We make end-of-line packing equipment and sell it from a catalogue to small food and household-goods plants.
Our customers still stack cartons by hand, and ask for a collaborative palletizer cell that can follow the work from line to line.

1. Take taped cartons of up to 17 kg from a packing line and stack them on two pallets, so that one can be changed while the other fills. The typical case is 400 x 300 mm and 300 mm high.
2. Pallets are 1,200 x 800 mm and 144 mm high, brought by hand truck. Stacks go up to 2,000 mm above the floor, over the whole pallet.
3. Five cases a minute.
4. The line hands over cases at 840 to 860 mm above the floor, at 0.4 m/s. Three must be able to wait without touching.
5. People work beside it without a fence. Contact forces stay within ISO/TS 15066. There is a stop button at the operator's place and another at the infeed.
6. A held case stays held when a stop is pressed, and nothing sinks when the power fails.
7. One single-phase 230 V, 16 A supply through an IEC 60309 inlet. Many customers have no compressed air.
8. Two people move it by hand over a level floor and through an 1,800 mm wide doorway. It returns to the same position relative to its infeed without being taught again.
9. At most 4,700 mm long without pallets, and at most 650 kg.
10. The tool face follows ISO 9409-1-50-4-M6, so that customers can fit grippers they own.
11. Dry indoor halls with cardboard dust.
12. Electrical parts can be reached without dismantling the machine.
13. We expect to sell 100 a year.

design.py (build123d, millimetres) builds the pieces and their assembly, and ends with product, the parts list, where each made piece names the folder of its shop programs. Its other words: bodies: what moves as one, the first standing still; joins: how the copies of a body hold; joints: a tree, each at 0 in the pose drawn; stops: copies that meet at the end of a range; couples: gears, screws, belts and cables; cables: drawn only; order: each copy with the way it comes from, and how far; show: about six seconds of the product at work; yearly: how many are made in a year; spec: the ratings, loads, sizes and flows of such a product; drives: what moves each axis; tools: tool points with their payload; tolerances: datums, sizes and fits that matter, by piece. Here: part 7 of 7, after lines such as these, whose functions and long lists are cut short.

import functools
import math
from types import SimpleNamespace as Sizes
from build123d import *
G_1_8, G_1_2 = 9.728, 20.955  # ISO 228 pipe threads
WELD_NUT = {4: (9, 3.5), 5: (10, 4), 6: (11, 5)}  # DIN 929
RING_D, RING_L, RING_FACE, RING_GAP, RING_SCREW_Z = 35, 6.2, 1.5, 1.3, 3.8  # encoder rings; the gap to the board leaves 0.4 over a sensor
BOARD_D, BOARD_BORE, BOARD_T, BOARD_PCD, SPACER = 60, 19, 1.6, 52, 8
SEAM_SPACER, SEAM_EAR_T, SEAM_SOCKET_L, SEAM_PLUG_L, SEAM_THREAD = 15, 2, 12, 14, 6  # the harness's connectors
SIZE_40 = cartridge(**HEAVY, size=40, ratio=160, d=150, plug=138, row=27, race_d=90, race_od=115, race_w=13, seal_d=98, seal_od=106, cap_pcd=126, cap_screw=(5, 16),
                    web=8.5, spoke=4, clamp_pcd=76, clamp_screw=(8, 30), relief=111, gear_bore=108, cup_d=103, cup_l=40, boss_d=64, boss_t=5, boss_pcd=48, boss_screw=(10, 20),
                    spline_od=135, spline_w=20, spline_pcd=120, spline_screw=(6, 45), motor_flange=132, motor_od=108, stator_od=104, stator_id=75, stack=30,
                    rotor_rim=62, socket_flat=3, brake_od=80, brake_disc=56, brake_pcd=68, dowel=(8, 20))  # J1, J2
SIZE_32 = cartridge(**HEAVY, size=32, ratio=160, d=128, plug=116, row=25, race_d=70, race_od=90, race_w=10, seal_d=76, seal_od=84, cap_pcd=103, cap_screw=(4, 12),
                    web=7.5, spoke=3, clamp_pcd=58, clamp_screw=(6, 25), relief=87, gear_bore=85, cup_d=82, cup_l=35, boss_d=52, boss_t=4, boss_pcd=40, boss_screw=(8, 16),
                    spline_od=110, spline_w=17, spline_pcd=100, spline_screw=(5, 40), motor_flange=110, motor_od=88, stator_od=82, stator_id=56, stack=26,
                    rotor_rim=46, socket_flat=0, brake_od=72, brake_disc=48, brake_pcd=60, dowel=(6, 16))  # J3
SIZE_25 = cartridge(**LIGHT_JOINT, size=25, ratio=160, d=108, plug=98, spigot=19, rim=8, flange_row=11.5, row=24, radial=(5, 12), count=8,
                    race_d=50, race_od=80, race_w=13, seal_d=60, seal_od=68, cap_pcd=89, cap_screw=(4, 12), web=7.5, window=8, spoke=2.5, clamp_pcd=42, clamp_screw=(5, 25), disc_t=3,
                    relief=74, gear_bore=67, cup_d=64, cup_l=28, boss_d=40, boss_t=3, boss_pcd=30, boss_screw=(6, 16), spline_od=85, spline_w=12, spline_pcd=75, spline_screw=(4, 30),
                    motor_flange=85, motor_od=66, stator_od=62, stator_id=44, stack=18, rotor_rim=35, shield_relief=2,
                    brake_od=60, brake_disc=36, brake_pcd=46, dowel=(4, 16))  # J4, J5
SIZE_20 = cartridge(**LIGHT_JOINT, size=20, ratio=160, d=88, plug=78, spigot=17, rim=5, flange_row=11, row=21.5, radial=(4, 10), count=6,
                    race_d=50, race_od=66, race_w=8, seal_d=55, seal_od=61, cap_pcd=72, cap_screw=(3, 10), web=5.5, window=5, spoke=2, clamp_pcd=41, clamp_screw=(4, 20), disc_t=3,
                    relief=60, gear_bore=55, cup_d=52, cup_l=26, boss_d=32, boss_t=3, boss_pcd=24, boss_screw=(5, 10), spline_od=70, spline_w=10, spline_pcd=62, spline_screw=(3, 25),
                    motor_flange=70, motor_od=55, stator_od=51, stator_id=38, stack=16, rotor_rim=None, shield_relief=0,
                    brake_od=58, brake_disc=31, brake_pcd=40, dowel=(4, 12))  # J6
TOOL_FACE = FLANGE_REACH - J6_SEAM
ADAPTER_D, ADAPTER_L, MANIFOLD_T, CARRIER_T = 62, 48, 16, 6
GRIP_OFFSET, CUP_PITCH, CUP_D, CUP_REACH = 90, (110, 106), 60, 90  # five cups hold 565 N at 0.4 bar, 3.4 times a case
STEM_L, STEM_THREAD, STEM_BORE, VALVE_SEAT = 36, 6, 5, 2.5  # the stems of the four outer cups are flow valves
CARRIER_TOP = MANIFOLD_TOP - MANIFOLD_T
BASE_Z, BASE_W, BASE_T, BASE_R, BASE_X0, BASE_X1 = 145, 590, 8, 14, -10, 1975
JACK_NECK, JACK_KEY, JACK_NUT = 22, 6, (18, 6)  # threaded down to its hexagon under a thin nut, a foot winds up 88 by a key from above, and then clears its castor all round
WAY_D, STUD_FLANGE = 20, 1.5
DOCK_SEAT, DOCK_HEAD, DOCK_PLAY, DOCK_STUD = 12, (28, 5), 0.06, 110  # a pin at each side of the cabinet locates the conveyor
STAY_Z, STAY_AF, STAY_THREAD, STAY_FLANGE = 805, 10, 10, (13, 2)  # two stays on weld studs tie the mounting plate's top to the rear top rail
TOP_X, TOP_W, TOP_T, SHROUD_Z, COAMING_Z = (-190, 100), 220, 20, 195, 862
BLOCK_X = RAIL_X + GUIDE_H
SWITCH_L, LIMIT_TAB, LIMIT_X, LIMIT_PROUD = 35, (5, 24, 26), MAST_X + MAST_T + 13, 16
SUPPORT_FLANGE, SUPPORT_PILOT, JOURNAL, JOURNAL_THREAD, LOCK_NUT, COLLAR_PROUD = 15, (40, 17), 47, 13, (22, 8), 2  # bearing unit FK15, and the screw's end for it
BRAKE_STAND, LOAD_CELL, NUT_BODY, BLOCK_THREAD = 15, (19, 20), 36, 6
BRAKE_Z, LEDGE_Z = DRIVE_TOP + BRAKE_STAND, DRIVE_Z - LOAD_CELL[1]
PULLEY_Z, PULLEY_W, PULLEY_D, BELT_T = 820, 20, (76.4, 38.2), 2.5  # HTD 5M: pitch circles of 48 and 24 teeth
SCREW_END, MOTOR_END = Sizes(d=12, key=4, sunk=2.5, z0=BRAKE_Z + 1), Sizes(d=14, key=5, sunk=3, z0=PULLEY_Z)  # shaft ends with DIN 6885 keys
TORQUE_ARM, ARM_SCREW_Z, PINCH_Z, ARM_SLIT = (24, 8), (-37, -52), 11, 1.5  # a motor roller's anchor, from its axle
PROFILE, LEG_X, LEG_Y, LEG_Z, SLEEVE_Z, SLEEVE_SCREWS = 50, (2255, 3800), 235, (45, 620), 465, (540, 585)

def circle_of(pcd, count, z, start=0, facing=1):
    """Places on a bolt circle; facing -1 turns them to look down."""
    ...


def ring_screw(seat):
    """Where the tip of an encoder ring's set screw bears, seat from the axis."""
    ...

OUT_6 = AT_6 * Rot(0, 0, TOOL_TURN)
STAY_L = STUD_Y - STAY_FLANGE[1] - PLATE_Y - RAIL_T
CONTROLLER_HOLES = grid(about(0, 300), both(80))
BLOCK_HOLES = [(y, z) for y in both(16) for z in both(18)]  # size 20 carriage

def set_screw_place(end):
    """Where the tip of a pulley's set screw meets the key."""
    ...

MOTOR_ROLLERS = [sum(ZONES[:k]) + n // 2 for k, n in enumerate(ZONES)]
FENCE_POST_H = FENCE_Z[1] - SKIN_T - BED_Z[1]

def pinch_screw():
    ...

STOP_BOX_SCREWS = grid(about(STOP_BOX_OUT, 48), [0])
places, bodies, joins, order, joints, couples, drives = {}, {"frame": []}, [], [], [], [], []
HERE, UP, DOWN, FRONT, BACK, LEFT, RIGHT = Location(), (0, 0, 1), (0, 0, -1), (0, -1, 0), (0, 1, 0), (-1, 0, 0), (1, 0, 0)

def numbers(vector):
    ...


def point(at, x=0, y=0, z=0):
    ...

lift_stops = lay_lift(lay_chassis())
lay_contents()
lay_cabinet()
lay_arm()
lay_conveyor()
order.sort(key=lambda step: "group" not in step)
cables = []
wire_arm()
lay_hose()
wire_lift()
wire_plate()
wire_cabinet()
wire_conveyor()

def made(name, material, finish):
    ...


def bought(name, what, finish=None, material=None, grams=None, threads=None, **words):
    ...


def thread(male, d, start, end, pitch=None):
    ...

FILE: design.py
def set_screw_thread(end, d):
    return thread(False, 5, numbers(point(set_screw_place(end), z=0.5)), numbers(point(set_screw_place(end), z=(d - BELT_T - end.d) / 2 - end.key + end.sunk - 0.5)))


def ring_thread(shaft):
    return [thread(False, 3, numbers(ring_screw(shaft / 2 + 0.1).position), numbers(ring_screw(RING_D / 2 - 0.1).position))]


def spacer_threads(length):
    return [thread(True, 3, (0, 0, 0), (0, 0, -5)), thread(False, 3, (0, 0, length), (0, 0, length - 6))]


def coupling_thread(j, male):
    return [thread(male, j.seam_plug - 3, (0, 0, SEAM_SOCKET_L), (0, 0, SEAM_SOCKET_L - SEAM_THREAD + (0 if male else 1)), pitch=1)]


def brake_threads(j):
    return [thread(False, 3, numbers(at.position), numbers(point(at, z=-6))) for at in circle_of(BOARD_PCD, 3, j.brake_1)]


STEM_THREADS = [thread(True, G_1_8, (0, 0, 0), (0, 0, CARRIER_T)), thread(False, G_1_8, (0, 0, -STEM_L), (0, 0, STEM_THREAD + 1 - STEM_L))]
SCREW_STANDARDS = {"Cap": "ISO4762", "Button": "ISO7380", "Sunk": "ISO10642"}  # zinc-flake coated; cap screws are class 12.9, the others 10.9
pieces = {
    **made("Chassis", "mild steel S235", "#46525a paint"),
    **made("Cross beam", "mild steel S235", "#46525a paint"),
    **made("Dock sleeve", "mild steel S235", "#46525a paint"),
    **made("Front castor pad", "mild steel S235", "#46525a paint"),
    **made("Rear castor pad", "mild steel S235", "#46525a paint"),
    **made("Cross rib", "mild steel S235", "#46525a paint"),
    **made("Long rib", "mild steel S235", "#46525a paint"),
    **made("Steady bracket", "mild steel S235", "#46525a paint"),
    **made("Mast", "mild steel S235", "#46525a paint"),
    **made("Drive ledge", "mild steel S235", "#46525a paint"),
    **made("Chain post", "mild steel S235", "#46525a paint"),
    **made("Switch tab", "mild steel S235", "#46525a paint"),
    **made("Limit tab", "mild steel S235", "#46525a paint"),
    **made("Pallet stop", "mild steel S235", "#46525a paint"),
    **made("Ballast", "mild steel S235", "#46525a paint"),
    **made("Lift column", "mild steel S235", "#18181a paint"),
    **made("Nut plate", "mild steel S235", "#18181a paint"),
    **made("Column stub", "mild steel S235", "#18181a paint"),
    **made("Stop lug", "mild steel S235", "#18181a paint"),
    **made("Adapter plate", "mild steel S235", "#18181a paint"),
    **made("Shroud", "steel DC01", "#18181a paint"),
    **made("Coaming", "steel DC01", "#18181a paint"),
    **made("Rail pad", "mild steel S235", "#18181a paint"),
    **made("Chain hanger", "mild steel S235", "zinc steel"),
    **made("Motor plate", "mild steel S235", "zinc steel"),
    **made("Drive plate", "mild steel S235", "zinc steel"),
    **made("Brake stand", "aluminium 6061-T6", "aluminium"),
    **made("Mounting plate", "galvanised steel DX51D", "zinc steel"),
    **made("Controller shelf", "galvanised steel DX51D", "zinc steel"),
    **made("Divider", "steel DC01", "#d9dadc paint"),
    **made("Floor rail", "steel DC01", "#d9dadc paint"),
    **made("Top rail", "steel DC01", "#d9dadc paint"),
    **made("Lane guard", "steel DC01", "#d9dadc paint"),
    **made("End wall", "steel DC01", "#d9dadc paint"),
    **made("Gland wall", "steel DC01", "#d9dadc paint"),
    **made("Door", "steel DC01", "#d9dadc paint"),
    **made("Deck", "mild steel S235", "#46525a paint"),
    **made("Deck rim", "mild steel S235", "#46525a paint"),
    **made("Console column", "steel DC01", "#d9dadc paint"),
    **made("Console sole", "mild steel S235", "#d9dadc paint"),
    **made("Console back", "steel DC01", "#d9dadc paint"),
    **made("Head tray", "steel DC01", "#d9dadc paint"),
    **made("Console head", "steel DC01", "#e6e6e9 paint"),
    **made("Console hatch", "steel DC01", "#18181a paint"),
    **made("Drive cover", "mild steel S235", "#46525a paint"),
    **made("Deck lid", "steel DC01", "#46525a paint"),
    **made("Perforated panel", "steel DC01", "#d9dadc paint"),
    **made("Short rear panel", "steel DC01", "#d9dadc paint"),
    **made("Long rear panel", "steel DC01", "#d9dadc paint"),
    **made("Foot", "aluminium A356", "#18181a paint"),
    **made("Shoulder", "aluminium A356", "#f1f1f1 paint"),
    **made("Rotor shaft 40", "alloy steel 42CrMo4", "steel"),
    **made("Motor housing 40", "aluminium 6061-T6", "aluminium"),
    **made("Front shield 40", "aluminium 6061-T6", "aluminium"),
    **made("Gear housing 40", "steel C45", "steel"),
    **made("Bearing cap 40", "aluminium 7075-T6", "#f1f1f1 paint"),
    **made("Clamp disc 40", "alloy steel 42CrMo4", "steel"),
    **made("Torque flange 40", "alloy steel 42CrMo4", "#f1f1f1 paint"),
    **made("Cable tube 40", "stainless steel 304", "steel"),
    **made("Tube spider large", "aluminium 5052-H32", "aluminium"),
    **made("Joint board", "FR4", "green"),
    **made("Base ring", "silicone", "#2f9a2c rubber"),
    **made("Upper arm", "aluminium A356", "#f1f1f1 paint"),
    **made("Rotor shaft 32", "alloy steel 42CrMo4", "steel"),
    **made("Motor housing 32", "aluminium 6061-T6", "aluminium"),
    **made("Front shield 32", "aluminium 6061-T6", "aluminium"),
    **made("Gear housing 32", "steel C45", "steel"),
    **made("Bearing cap 32", "aluminium 7075-T6", "#f1f1f1 paint"),
    **made("Clamp disc 32", "alloy steel 42CrMo4", "steel"),
    **made("Torque flange 32", "alloy steel 42CrMo4", "#f1f1f1 paint"),
    **made("Cable tube 32", "stainless steel 304", "steel"),
    **made("Elbow", "aluminium A356", "#f1f1f1 paint"),
    **made("Rotor shaft 25", "alloy steel 42CrMo4", "steel"),
    **made("Motor housing 25", "aluminium 6061-T6", "aluminium"),
    **made("Front shield 25", "aluminium 6061-T6", "aluminium"),
    **made("Gear housing 25", "steel C45", "steel"),
    **made("Bearing cap 25", "aluminium 7075-T6", "#f1f1f1 paint"),
    **made("Clamp disc 25", "alloy steel 42CrMo4", "steel"),
    **made("Torque flange 25", "alloy steel 42CrMo4", "#f1f1f1 paint"),
    **made("Cable tube 25", "stainless steel 304", "steel"),
    **made("Tube spider small", "aluminium 5052-H32", "aluminium"),
    **made("Forearm", "aluminium A356", "#f1f1f1 paint"),
    **made("Wrist", "aluminium A356", "#f1f1f1 paint"),
    **made("Rotor shaft 20", "alloy steel 42CrMo4", "steel"),
    **made("Motor housing 20", "aluminium 6061-T6", "aluminium"),
    **made("Front shield 20", "aluminium 6061-T6", "aluminium"),
    **made("Gear housing 20", "steel C45", "steel"),
    **made("Bearing cap 20", "aluminium 7075-T6", "#f1f1f1 paint"),
    **made("Clamp disc 20", "alloy steel 42CrMo4", "steel"),
    **made("Torque flange 20", "alloy steel 42CrMo4", "#f1f1f1 paint"),
    **made("Cable tube 20", "stainless steel 304", "steel"),
    **made("Wrist ring", "silicone", "#2f9a2c rubber"),
    **made("Tool flange", "aluminium 6061-T6", "#18181a anodised"),
    **made("Shoulder cover", "ASA", "#f1f1f1 plastic"),
    **made("Arm root cover", "ASA", "#f1f1f1 plastic"),
    **made("Arm head cover", "ASA", "#f1f1f1 plastic"),
    **made("Elbow cover", "ASA", "#f1f1f1 plastic"),
    **made("Forearm cover", "ASA", "#f1f1f1 plastic"),
    **made("Wrist cover", "ASA", "#f1f1f1 plastic"),
    **made("Manifold", "aluminium 6061-T6", "#27507e anodised"),
    **made("Cup carrier", "aluminium 6061-T6", "aluminium"),
    **made("Gripper guard", "PETG", "#667082 plastic"),
    **made("Gripper adapter", "aluminium 6061-T6", "#18181a anodised"),
    **made("Arm pad left", "foam", "#343c3f rubber"),
    **made("Arm pad right", "foam", "#343c3f rubber"),
    **made("Elbow pad left", "foam", "#343c3f rubber"),
    **made("Elbow pad right", "foam", "#343c3f rubber"),
    **made("Wrist pad left", "foam", "#343c3f rubber"),
    **made("Wrist pad right", "foam", "#343c3f rubber"),
    **made("Bed frame", "aluminium 5052-H32", "#d5d9dc paint"),
    **made("Leg sleeve", "aluminium 5052-H32", "#e4e6e8 paint"),
    **made("Belt pan", "aluminium 5052-H32", "#d5d9dc paint"),
    **made("Bed tie", "aluminium 6063-T6", "aluminium"),
    **made("Nip guard", "aluminium 6063-T6", "aluminium"),
    **made("End stop", "mild steel S235", "zinc steel"),
    **made("Corner buffer", "PETG", "black plastic"),
    **made("Fence", "steel DC01", "#18181a paint"),
    **made("Stop bracket", "mild steel S235", "#46525a paint"),
    **made("Side guide", "acetal (POM)", "black plastic"),
    **made("Far leg", "aluminium 6063-T6", "aluminium"),
    **made("Stringer", "aluminium 6063-T6", "aluminium"),
    **made("Leg brace", "aluminium 6063-T6", "aluminium"),
    **made("Near leg", "aluminium 6063-T6", "aluminium"),
    **made("Castor bracket", "mild steel S235", "zinc steel"),
    **made("Dock link", "mild steel S235", "#46525a paint"),
    **made("Dock post", "mild steel S235", "#46525a paint"),
    **made("Dock base", "mild steel S235", "#46525a paint"),
    **made("Dock plate", "mild steel S235", "#5d6c76 paint"),
    **made("Dock pin", "steel C45", "zinc steel"),
    **bought("Earth stud", "flanged earthing weld stud M5 x 9", "copper", "mild steel S235", 3, [thread(True, 5, (0, 0, STUD_FLANGE), (0, 0, STUD_FLANGE + 9))]),
    **bought("Lock washer", "serrated lock washer DIN 6798 A 5.3", "zinc steel", "steel", 0.3),
    **bought("Earth lug", "ring terminal M5 for a 2.5 mm2 earth wire", "zinc steel", "copper", 1.5),
    **bought("Nut M5", "ISO4032 M5"),
    **bought("Grommet", "rubber grommet for a 20 hole, 14 bore", "black rubber", "rubber", 3),
    **bought("Pallet sensor", "diffuse photo sensor 24 V in a rubber buffer", "black plastic", "PA6", 180),
    **bought("Castor plate", "swivel castor 80 with total lock, 250 kg", "zinc steel", "steel", 420),
    **bought("Castor fork", "swivel castor 80 with total lock, 250 kg", "zinc steel", "steel", 400),
    **bought("Castor wheel", "swivel castor 80 with total lock, 250 kg", "#8b9190 plastic", "PA6", 260),
    **bought("Levelling foot", "levelling foot M12, 32 mm, fully threaded, with hexagon socket", "blackened steel", "steel", 190, [thread(True, 12, (0, 0, JACK_NECK), (0, 0, BASE_Z - 4))]),
    **bought("Nut M12", "ISO4035 M12"),
    **bought("Guide rail", "profile rail guide size 20", "steel", "steel", 1850),
    **bought("Rail cap", "flush brass cap for the screw holes of a size 20 rail", "brass", "brass", 1.5),
    **bought("Guide block", "profile rail guide size 20", "steel", "steel", 300, [thread(False, 5, (BLOCK_X, y, z), (BLOCK_X - BLOCK_THREAD, y, z)) for y, z in BLOCK_HOLES]),
    **bought("Chain end", "end bracket with strain relief for an energy chain 66 x 32, R75", "black plastic", "PA6", 40),
    **bought("Proximity switch", "short inductive switch M12 x 1, 24 V, 4 mm range", "chrome", "brass", 30, [thread(True, 12, (0, 0, 0), (0, 0, -SWITCH_L), pitch=1)]),
    **bought("Switch nut", "thin nut M12 x 1", "chrome", "brass", 4, [thread(False, 12, (0, 0, 0), (0, 0, 4), pitch=1)]),
    **bought("Lift bumper", "polyurethane buffer 30 x 20 with an M8 stud", "black rubber", "TPU", 25, [thread(True, 8, (0, 0, 0), (0, 0, -10))]),
    **bought("Line clamp", "twin line clamp for 13 and 16", "black plastic", "PA6", 14),
    **bought("Lift motor", "servo motor 230 V 400 W 1.27 Nm with brake and absolute encoder", "#18181a paint", "steel", 1500),
    **bought("Lift motor shaft", "servo motor 230 V 400 W 1.27 Nm with brake and absolute encoder", "steel", "steel", 170),
    **bought("Motor key", "parallel key DIN 6885 B 5 x 5 x 20", "steel", "steel", 4),
    **bought("Motor pulley", "timing pulley HTD 5M, 24 teeth, with keyway", "aluminium", "aluminium", 50, [set_screw_thread(MOTOR_END, PULLEY_D[1])]),
    **bought("Set screw", "set screw ISO 4029 M5 x 8", "blackened steel", "steel", 1, [thread(True, 5, (0, 0, 0), (0, 0, -8))]),
    **bought("Screw support", "fixed bearing unit FK15", "blackened steel", "steel", 300),
    **bought("Support race", "fixed bearing unit FK15", "steel", "steel", 80),
    **bought("Screw lock nut", "bearing lock nut M15 x 1 with locking insert", "blackened steel", "steel", 16, [thread(False, 15, (0, 0, 0), (0, 0, LOCK_NUT[1]))]),
    **bought("Load cell", "tension and compression load cell 2 kN, M8", "steel", "steel", 35, [thread(True, 8, (0, 0, 0), (0, 0, -10)), thread(False, 8, (0, 0, LOAD_CELL[1]), (0, 0, LOAD_CELL[1] - 12))]),
    **bought("Washer M5", "ISO7089 M5"),
    **bought("Ball nut", "ball screw 20 x 5, DIN 69051", "steel", "steel", 380),
    **bought("Ball screw", "ball screw 20 x 5, DIN 69051", "steel", "steel", 1750, [thread(True, 15, (0, 0, BRAKE_Z), (0, 0, BRAKE_Z - JOURNAL_THREAD))]),
    **bought("Screw key", "parallel key DIN 6885 B 4 x 4 x 36", "steel", "steel", 4.5),
    **bought("Lift brake hub", "hexagon brake hub 30, bore 12 with keyway", "steel", "steel", 30),
    **bought("Brake 32", "spring-applied brake 24 V 3 Nm 10 W", "blackened steel", "steel", 290, brake_threads(SIZE_32)),
    **bought("Brake disc 32", "spring-applied brake 24 V 3 Nm 10 W", "steel", "steel", 45),
    **bought("Screw pulley", "timing pulley HTD 5M, 48 teeth, with keyway", "aluminium", "aluminium", 230, [set_screw_thread(SCREW_END, PULLEY_D[0])]),
    **bought("Motor spacer", "spacer sleeve 6.6 x 14 x 23", "zinc steel", "steel", 21),
    **bought("Washer M6", "ISO7089 M6"),
    **bought("Lift belt", "timing belt HTD 335-5M-15", "black rubber", "rubber", 20),
    **bought("Screw steady", "floating flange bearing unit, 15 bore", "blackened steel", "steel", 150),
    **bought("Steady race", "floating flange bearing unit, 15 bore", "steel", "steel", 30),
    **bought("DIN rail", "DIN rail TS 35 x 7.5", "zinc steel", "steel", 230),
    **bought("Wiring duct", "wiring duct 40 x 30", "grey plastic", "PVC", 180),
    **bought("PLC", "PLC 24 V 12 W with 32 inputs and outputs, with rail clip", "dark grey plastic", "PC V0", 450),
    **bought("Safety controller", "two-channel safety controller 24 V 5 W with delayed outputs, with rail clip", "yellow plastic", "PC V0", 400),
    **bought("Network switch", "Ethernet switch 24 V 3 W, with rail clip", "grey plastic", "PC V0", 250),
    **bought("Roller drive", "motor roller drive 24 V 4 A, with rail clip", "black plastic", "PC V0", 200),
    **bought("Power supply", "power supply 230 V to 24 V 20 A 480 W, with rail clip", "aluminium", "PC V0", 1500),
    **bought("Contactor", "three-pole safety contactor 25 A, 24 V coil, with rail clip", "grey plastic", "PC V0", 450),
    **bought("Pump contactor", "contactor 9 A, 24 V coil, with rail clip", "grey plastic", "PC V0", 280),
    **bought("Lift amplifier", "servo amplifier 230 V 400 W with 24 V control supply, safe torque off, safely limited speed and brake output, with rail clip", "black plastic", "PC V0", 900),
    **bought("Braking resistor", "braking resistor 100 ohm 100 W in a perforated cage, with thermal switch and earth terminal, with rail clip", "zinc steel", "steel", 450),
    **bought("Load amplifier", "two-channel safety load cell amplifier 24 V 3 W, with rail clip", "yellow plastic", "PC V0", 250),
    **bought("Mains filter", "mains filter 230 V 16 A, with rail clip", "aluminium", "PC V0", 600),
    **bought("Breaker", "two-pole circuit breaker 230 V, with rail clip", "white plastic", "PC V0", 240),
    **bought("Terminal strip", "terminal blocks 2.5 mm2 with earth terminals, with rail clip", "grey plastic", "PC V0", 400),
    **bought("Valve unit", "vacuum filter with check, suction and release valves 24 V 5 W", "aluminium", "aluminium", 1300),
    **bought("Weld nut M5", "hexagon weld nut DIN 929 M5", "steel", "mild steel S235", 1.7, [thread(False, 5, (0, 0, 0), (0, 0, WELD_NUT[5][1]))]),
    **bought("Weld nut M6", "hexagon weld nut DIN 929 M6", "steel", "mild steel S235", 2.5, [thread(False, 6, (0, 0, 0), (0, 0, WELD_NUT[6][1]))]),
    **bought("Hinge pin", "weld-on lift-off hinge 60", "dark grey paint", "mild steel S235", 35),
    **bought("Stay stud", "flanged weld stud M6 x 10", "copper", "mild steel S235", 4, [thread(True, 6, (0, 0, 0), (0, 0, STAY_THREAD))]),
    **bought("Plate stay", "hexagon spacer M6 x 40, female at both ends", "zinc steel", "steel", 22,
             [thread(False, 6, (0, 0, 0), (0, 0, STAY_THREAD + 2)), thread(False, 6, (0, 0, STAY_L), (0, 0, STAY_L - STAY_THREAD - 2))]),
    **bought("Cable gland", "cable gland M32", "black plastic", "PA6", 22, [thread(True, 32, (0, 0, 0), (0, 0, -12))]),
    **bought("Ring nut M32", "ring nut M32 x 1.5", "black plastic", "PA6", 5, [thread(False, 32, (0, 0, 0), (0, 0, 7))]),
    **bought("Exhaust silencer", "bulkhead exhaust silencer M22 for a 12 mm hose", "black plastic", "PA6", 25, [thread(True, 22, (0, 0, 0), (0, 0, -12))]),
    **bought("Ring nut M22", "ring nut M22 x 1.5", "black plastic", "PA6", 1.5, [thread(False, 22, (0, 0, 0), (0, 0, 5))]),
    **bought("Mains inlet", "flanged mains inlet IEC 60309 230 V 16 A", "#2a5caa plastic", "PA6 V0", 110),
    **bought("Arm controller", "robot controller 230 V 1200 W with six servo amplifiers, its own control supply and a back-up cell", "dark grey paint", "steel", 20000, [thread(False, 6, p, (*p[:2], 14)) for p in CONTROLLER_HOLES]),
    **bought("Vacuum pump", "dry vane vacuum pump 230 V 370 W 10 m3/h on rubber mounts", "grey paint", "cast iron", 16000),
    **bought("Hinge socket", "weld-on lift-off hinge 60", "dark grey paint", "mild steel S235", 20),
    **bought("Filter fan", "filter fan 24 V 6 W, clip-in, 125 cut-out", "#a9abad plastic", "ABS V0", 520),
    **bought("Outlet filter", "outlet filter, clip-in, 125 cut-out", "#a9abad plastic", "ABS V0", 160),
    **bought("Rating plate", "blank self-adhesive rating plate", "#9a9d9f paint", "aluminium", 25),
    **bought("Cable clip", "self-adhesive cable clip 19 x 19 for a 4 mm cable", "white plastic", "PA6 V0", 1),
    **bought("Lock body", "quarter-turn lock with detent", "dark grey paint", "zinc", 40, [thread(True, 22, (0, 0, 0), (0, 0, -14))]),
    **bought("Lock cam", "quarter-turn lock with detent", "zinc steel", "steel", 45),
    **bought("Weld nut M4", "hexagon weld nut DIN 929 M4", "steel", "mild steel S235", 1.2, [thread(False, 4, (0, 0, 0), (0, 0, WELD_NUT[4][1]))]),
    **bought("Light strip", "clip-in LED status bar 24 V 2 W", "#b9ffd2 plastic", "PC", 40),
    **bought("Isolator", "main isolator 230 V 25 A, lockable", "#8fa52a plastic", "PA6 V0", 80, [thread(True, 22, (0, 0, 0), (0, 0, -50))]),
    **bought("Isolator handle", "main isolator 230 V 25 A, lockable", "#9c1216 plastic", "PA6 V0", 50),
    **bought("Console plate", "blank self-adhesive legend plate", "#2c352f paint", "aluminium", 18),
    **bought("Touch panel", "15.6 inch touch panel 24 V 20 W with its rear clip set", "black plastic", "aluminium", 2600),
    **bought("Touch glass", "15.6 inch touch panel 24 V 20 W with its rear clip set", "#4b6f84 plastic", "PC", 300),
    **bought("Stop button", "emergency stop button, two NC contacts", "#e6c845 plastic", "PA6", 40, [thread(True, 22, (0, 0, 0), (0, 0, -45))]),
    **bought("Stop mushroom", "emergency stop button, two NC contacts", "#c8202a plastic", "PA6", 20),
    **bought("Push button", "illuminated push button 24 V", "#5f5f8c plastic", "PA6", 30, [thread(True, 22, (0, 0, 0), (0, 0, -42))]),
    **bought("Foot dowel", "ISO2338 8x20"),
    **bought("Foot seal", "ORING 145x2"),
    **bought("Base socket", "keyed rectangular socket size A 16, 25 crimp poles and earth, 250 V 10 A rms, in its flange housing with two spring latches", "zinc steel", "zinc", 130),
    **bought("Rotor 40", "frameless servo motor 200 V 940 W 4.2 Nm", "blackened steel", "steel", 430),
    **bought("Bearing 6805 inner", "BEARING 6805"),
    **bought("Bearing 6805 outer", "BEARING 6805"),
    **bought("Stator 40", "frameless servo motor 200 V 940 W 4.2 Nm", "copper", "steel", 980),
    **bought("Shaft seal large", "lip seal 25 x 32 x 4", "black rubber", "rubber FKM", 2),
    **bought("Wave generator 40", "strain wave reducer set size 40, 160:1", "steel", "steel", 460),
    **bought("Tube seal large", "lip seal 18 x 24 x 3", "black rubber", "rubber FKM", 1),
    **bought("Plug seal 40", "ORING 135x2"),
    **bought("Roller bearing 40 outer", "crossed roller bearing 90 x 115 x 13", "steel", "steel", 220),
    **bought("Roller bearing 40 inner", "crossed roller bearing 90 x 115 x 13", "steel", "steel", 180),
    **bought("Lip seal 40", "lip seal 98 x 106 x 4", "black rubber", "rubber NBR", 6),
    **bought("Gauge ring 40", "foil with two strain-gauge bridges of 1000 ohm, size 40", "#c98a2b plastic", "PET", 3),
    **bought("Flexspline 40", "strain wave reducer set size 40, 160:1", "steel", "steel", 220),
    **bought("Circular spline 40", "strain wave reducer set size 40, 160:1", "steel", "steel", 950),
    **bought("Brake hub large", "hexagon brake hub 30, D-bore 24", "steel", "steel", 13),
    **bought("Brake 40", "spring-applied brake 24 V 5 Nm 12 W", "blackened steel", "steel", 360, brake_threads(SIZE_40)),
    **bought("Brake disc 40", "spring-applied brake 24 V 5 Nm 12 W", "steel", "steel", 60),
    **bought("Motor encoder large", "two-track nonius magnet ring, 32 pole pairs, on a steel hub of 24 bore", "dark grey plastic", "steel", 20, ring_thread(SIZE_40.shaft_end)),
    **bought("Ring screw", "ISO4026 M3x4"),
    **bought("Board spacer", "hexagon spacer M3 x 8, male and female", "brass", "brass", 1.4, spacer_threads(SPACER)),
    **bought("Seam spacer", "hexagon spacer M3 x 15, male and female", "brass", "brass", 2.5, spacer_threads(SEAM_SPACER)),
    **bought("Seam socket large", "keyed round flange socket M27, 26 crimp poles, 250 V 16 A", "black plastic", "PBT-GF30 V0", 16, coupling_thread(SIZE_40, True)),
    **bought("Seam plug large", "keyed round plug with coupling ring M27, 26 crimp poles, 250 V 16 A", "black plastic", "PBT-GF30 V0", 18, coupling_thread(SIZE_40, False)),
    **bought("Seam socket small", "keyed round flange socket M15, 14 crimp poles, 250 V 8 A", "black plastic", "PBT-GF30 V0", 6, coupling_thread(SIZE_25, True)),
    **bought("Line socket", "keyed round cable socket M15, 14 crimp poles, 250 V 8 A", "black plastic", "PBT-GF30 V0", 5, coupling_thread(SIZE_25, True)),
    **bought("Seam plug small", "keyed round plug with coupling ring M15, 14 crimp poles, 250 V 8 A", "black plastic", "PBT-GF30 V0", 7, coupling_thread(SIZE_25, False)),
    **bought("Arm lock washer", "serrated lock washer DIN 6798 A 3.2", "zinc steel", "steel", 0.06),
    **bought("Arm earth lug", "ring terminal M3 for 1.5 mm2 of earth wire", "zinc steel", "copper", 0.5),
    **bought("Tube bearing large inner", "shielded thin-section ball bearing 18 x 24 x 4", "steel", "steel", 1.6),
    **bought("Tube bearing large outer", "shielded thin-section ball bearing 18 x 24 x 4", "steel", "steel", 2.4),

    **bought("Tube bearing small inner", "shielded thin-section ball bearing 6701, 12 x 18 x 4", "steel", "steel", 1.2),
    **bought("Tube bearing small outer", "shielded thin-section ball bearing 6701, 12 x 18 x 4", "steel", "steel", 1.8),
    **bought("Clamp dowel 40", "hardened dowel ISO 8734 8 x 20", "steel", "steel", 7.9),
    **bought("Clamp dowel 32", "hardened dowel ISO 8734 6 x 16", "steel", "steel", 3.5),
    **bought("Clamp dowel 25", "hardened dowel ISO 8734 4 x 16", "steel", "steel", 1.6),
    **bought("Clamp dowel 20", "hardened dowel ISO 8734 4 x 12", "steel", "steel", 1.2),
    **bought("Output encoder large", "two-track nonius magnet ring, 32 pole pairs, on a steel hub of 18 bore", "dark grey plastic", "steel", 32, ring_thread(SIZE_40.tube_d)),
    **bought("Tube bush large", "push-in end bush for a tube of 16 bore", "white plastic", "PA6", 1),
    **bought("Motor socket", "keyed crimp socket, three poles and earth, 600 V 16 A", "black plastic", "PBT-GF30 V0", 4),
    **bought("Motor plug", "keyed crimp plug, three poles and earth, 600 V 16 A with latch", "black plastic", "PBT-GF30 V0", 3),
    **bought("Clocking pin 6", "hardened pull dowel DIN 7979 6 x 12", "steel", "steel", 2.3),
    **bought("Rotor 32", "frameless servo motor 200 V 670 W 2 Nm", "blackened steel", "steel", 220),
    **bought("Stator 32", "frameless servo motor 200 V 670 W 2 Nm", "copper", "steel", 620),
    **bought("Wave generator 32", "strain wave reducer set size 32, 160:1", "steel", "steel", 240),
    **bought("Plug seal 32", "ORING 113x2"),
    **bought("Roller bearing 32 outer", "crossed roller bearing 70 x 90 x 10", "steel", "steel", 130),
    **bought("Roller bearing 32 inner", "crossed roller bearing 70 x 90 x 10", "steel", "steel", 100),
    **bought("Lip seal 32", "lip seal 76 x 84 x 4", "black rubber", "rubber NBR", 5),
    **bought("Gauge ring 32", "foil with two strain-gauge bridges of 1000 ohm, size 32", "#c98a2b plastic", "PET", 3),
    **bought("Flexspline 32", "strain wave reducer set size 32, 160:1", "steel", "steel", 130),
    **bought("Circular spline 32", "strain wave reducer set size 32, 160:1", "steel", "steel", 500),
    **bought("Rotor 25", "frameless servo motor 200 V 270 W 0.85 Nm", "blackened steel", "steel", 115),
    **bought("Bearing 6803 inner", "BEARING 6803"),
    **bought("Bearing 6803 outer", "BEARING 6803"),
    **bought("Stator 25", "frameless servo motor 200 V 270 W 0.85 Nm", "copper", "steel", 215),
    **bought("Shaft seal small", "lip seal 17 x 23 x 3", "black rubber", "rubber FKM", 1),
    **bought("Wave generator 25", "strain wave reducer set size 25, 160:1", "steel", "steel", 130),
    **bought("Tube seal small", "lip seal 12 x 16 x 3", "black rubber", "rubber FKM", 0.5),
    **bought("Plug seal 25", "ORING 95x2"),
    **bought("Roller bearing 25 outer", "crossed roller bearing 50 x 80 x 13", "steel", "steel", 160),
    **bought("Roller bearing 25 inner", "crossed roller bearing 50 x 80 x 13", "steel", "steel", 110),
    **bought("Lip seal 25", "lip seal 60 x 68 x 3", "black rubber", "rubber NBR", 4),
    **bought("Gauge ring 25", "foil with two strain-gauge bridges of 1000 ohm, size 25", "#c98a2b plastic", "PET", 3),
    **bought("Flexspline 25", "strain wave reducer set size 25, 160:1", "steel", "steel", 70),
    **bought("Circular spline 25", "strain wave reducer set size 25, 160:1", "steel", "steel", 220),
    **bought("Brake hub small", "hexagon brake hub 19, D-bore 16", "steel", "steel", 4),
    **bought("Brake 25", "spring-applied brake 24 V 1.2 Nm 7 W", "blackened steel", "steel", 170, brake_threads(SIZE_25)),
    **bought("Brake disc 25", "spring-applied brake 24 V 1.2 Nm 7 W", "steel", "steel", 22),
    **bought("Motor encoder small", "two-track nonius magnet ring, 32 pole pairs, on a steel hub of 16 bore", "dark grey plastic", "steel", 32, ring_thread(SIZE_25.shaft_end)),
    **bought("Output encoder small", "two-track nonius magnet ring, 32 pole pairs, on a steel hub of 12 bore", "dark grey plastic", "steel", 38, ring_thread(SIZE_25.tube_d)),
    **bought("Tube bush small", "push-in end bush for a tube of 10 bore", "white plastic", "PA6", 0.5),
    **bought("Wrist motor socket", "keyed crimp socket, three poles and earth, 600 V 8 A", "black plastic", "PBT-GF30 V0", 2),
    **bought("Wrist motor plug", "keyed crimp plug, three poles and earth, 600 V 8 A with latch", "black plastic", "PBT-GF30 V0", 1),
    **bought("Clocking pin 5", "hardened pull dowel DIN 7979 5 x 10", "steel", "steel", 1.3),
    **bought("Rotor 20", "frameless servo motor 200 V 190 W 0.6 Nm", "blackened steel", "steel", 110),
    **bought("Stator 20", "frameless servo motor 200 V 190 W 0.6 Nm", "copper", "steel", 110),
    **bought("Wave generator 20", "strain wave reducer set size 20, 160:1", "steel", "steel", 85),
    **bought("Plug seal 20", "ORING 75x2"),
    **bought("Roller bearing 20 outer", "crossed roller bearing 50 x 66 x 8", "steel", "steel", 45),
    **bought("Roller bearing 20 inner", "crossed roller bearing 50 x 66 x 8", "steel", "steel", 35),
    **bought("Lip seal 20", "lip seal 55 x 61 x 3", "black rubber", "rubber NBR", 3),
    **bought("Gauge ring 20", "foil with two strain-gauge bridges of 1000 ohm, size 20", "#c98a2b plastic", "PET", 3),
    **bought("Flexspline 20", "strain wave reducer set size 20, 160:1", "steel", "steel", 50),
    **bought("Circular spline 20", "strain wave reducer set size 20, 160:1", "steel", "steel", 130),
    **bought("Brake 20", "spring-applied brake 24 V 0.8 Nm 6 W", "blackened steel", "steel", 150, brake_threads(SIZE_20)),
    **bought("Brake disc 20", "spring-applied brake 24 V 0.8 Nm 6 W", "steel", "steel", 20),
    **bought("Clocking pin 4", "hardened pull dowel DIN 7979 4 x 10", "steel", "steel", 0.8),
    **bought("Robot plug", "keyed rectangular plug size A 16, 25 crimp poles and earth, 250 V 10 A rms, in a side-entry hood with cable gland", "#5a3a30 paint", "aluminium", 170),
    **bought("Bulkhead elbow", "swivel bulkhead elbow G1/2 for a 25 and a 16 mm hose", "black plastic", "PA6", 30, [thread(True, G_1_2, (0, 0, 0), (0, 0, -TOP_T))]),
    **bought("O-ring 61", "ORING 61x1.5"),
    **bought("O-ring 51", "ORING 51x1.5"),
    **bought("O-ring 37", "ORING 37x1.5"),
    **bought("Plenum seal", "O-ring cord 2.5, spliced, 490 long", "black rubber", "rubber NBR", 3),
    **bought("Flow valve", "vacuum flow valve G1/8, male and female, 36 long, shuts at 1.5 m3/h, with bleed", "#18181a anodised", "aluminium", 16, STEM_THREADS),
    **bought("Cup stem", "extension G1/8, male and female, 36 long", "#18181a anodised", "aluminium", 15, STEM_THREADS),
    **bought("Suction cup", "bellows suction cup 60 on a G1/8 stem", "black rubber", "TPU", 65, [thread(True, G_1_8, (0, 0, -STEM_L), (0, 0, STEM_THREAD - STEM_L))]),
    **bought("Hose elbow", "swivel hose elbow G1/2", "#1f5f6b plastic", "PA6", 25, [thread(True, G_1_2, (0, 0, 0), (0, 0, -8))]),
    **bought("Vacuum switch", "vacuum switch 24 V G1/8", "black plastic", "PA6", 15, [thread(True, G_1_8, (0, 0, 0), (0, 0, -6))]),
    **bought("Tool grommet", "four-hole sealing grommet for a 12 bore and cores of 1.4", "black rubber", "rubber NBR", 1.3),
    **bought("Dowel", "ISO2338 6x12"),
    **bought("Elbow strap", "hook-and-loop strap 16 x 800", "black rubber", "fabric", 12),
    **bought("Wrist strap", "hook-and-loop strap 16 x 600", "black rubber", "fabric", 10),
    **bought("Low hose holder", "strap-on hose holder, large", "black rubber", "rubber", 45),
    **bought("High hose holder", "strap-on hose holder, medium", "black rubber", "rubber", 45),
    **bought("Forearm hose holder", "strap-on hose holder, small", "black rubber", "rubber", 45),
    **bought("Roller axle", "conveyor roller 50 with ball bearings, belt head and sprung hexagon axle", "zinc steel", "steel", 400),
    **bought("Roller tube", "conveyor roller 50 with ball bearings, belt head and sprung hexagon axle", "#cfdde6 paint", "steel", 900),
    **bought("Motor roller axle", "motor roller 50, 24 V 50 W 2 Nm", "zinc steel", "steel", 1400),
    **bought("Motor roller tube", "motor roller 50, 24 V 50 W 2 Nm", "#cfdde6 paint", "steel", 900),
    **bought("Torque arm", "clamping torque arm for a motor roller's 11 mm hexagon", "zinc steel", "steel", 100,
             [*(thread(False, 6, (0, y, 0), (0, y, TORQUE_ARM[1])) for y in ARM_SCREW_Z), thread(False, 4, *(numbers(point(pinch_screw(), z=-z)) for z in ((TORQUE_ARM[0] + ARM_SLIT) / 2, TORQUE_ARM[0])))]),
    **bought("Roller belt", "ribbed belt PJ 286, three ribs", "black rubber", "rubber", 6),
    **bought("Slot nut", "slot nut M6 for slot 8", "zinc steel", "steel", 15, [thread(False, 6, (0, 0, -4), (0, 0, -11))]),
    **bought("Junction box", "distribution box 24 V, eight M12 sockets", "grey plastic", "PC", 220),
    **bought("Fence post", "hexagon spacer M6 x 26, male and female", "zinc steel", "steel", 15, [thread(True, 6, (0, 0, 0), (0, 0, -10)), thread(False, 6, (0, 0, FENCE_POST_H), (0, 0, FENCE_POST_H - 14))]),
    **bought("Nut M6", "ISO4032 M6"),
    **bought("Photo eye", "photo-electric sensor 24 V on its bracket", "dark grey plastic", "ABS", 30),
    **bought("Stop box", "emergency stop station, two NC contacts", "#e6b01c plastic", "PC", 160, [thread(False, 4, p, (*p[:2], 10)) for p in STOP_BOX_SCREWS]),
    **bought("Stop box mushroom", "emergency stop station, two NC contacts", "#a81c20 plastic", "PA6", 20),
    **bought("Gusset", "die-cast angle bracket 85 x 85 x 40", "dark grey paint", "aluminium", 150),
    **bought("Brace bracket", "die-cast angle bracket 50 x 50 x 40", "aluminium", "aluminium", 75),
    **bought("Leg foot", "levelling foot M8, 48 mm", "zinc steel", "steel", 90, [thread(True, 8, (0, 0, 23), (0, 0, LEG_Z[0] + 24))]),
    **bought("Nut M8", "ISO4032 M8"),
    **bought("Dock lever", "clamping lever M10 x 110", "#c8202a plastic", "zinc", 195, [thread(True, 10, (0, 0, 0), (0, 0, -DOCK_STUD))]),
    **{name: {"bought": f"{SCREW_STANDARDS[name.split()[0]]} {name.split()[-1]}", "finish": "zinc steel"} for name in places if " screw M" in name},
}


def belt_run(turns):
    return {f"roller {k + 1}": 360 * turns for k in MOTOR_ROLLERS}


show = [{"move": {**belt_run(2), "J2": -4, "J3": 1, "J5": -3}, "seconds": 0.9, "steady": True},
        {"move": {"lift": 120, "J2": 12, "J3": -8, "J5": 4}, "seconds": 1, "steady": True},
        {"move": {**belt_run(4), "lift": 330, "J1": -100, "J4": 15, "J6": 100}, "seconds": 2.2, "steady": True},
        {"move": {"J2": -8, "J3": 5, "J4": 0, "J5": -3}, "seconds": 0.6},
        {"move": {"lift": 150, "J1": 0, "J2": 0, "J3": 0, "J5": 0, "J6": 0}, "seconds": 2.3, "steady": True}]

product = {
    "name": "Collaborative palletizer cell",
    "yearly": 100,
    "pieces": pieces,
    "bodies": bodies,
    "joins": joins,
    "joints": joints,
    "stops": lift_stops,
    "couples": couples,
    "drives": drives,
    "tools": [{"on": "Cup carrier-1", "at": numbers(point(OUT_6, GRIP_OFFSET, 0, -TOOL_FACE + CARRIER_TOP - CARRIER_T - CUP_REACH)), "payload_kg": 17}],  # the middle of the cups' lips
    "cables": cables,
    "order": order,
    "show": show,
    "tolerances": {"together": [[f"Torque flange {j.size}", f"Clamp disc {j.size}"] for j in (SIZE_40, SIZE_32, SIZE_25, SIZE_20)]},
    "spec": {"grams": 578000,
             "volts": 230, "watts": 2400, "mates": [["Tool flange-1", "PCD 50"]],
             "loads": [{"on": "Cup carrier-1", "newtons": 167, "way": DOWN}]},  # a case of 17 kg
}
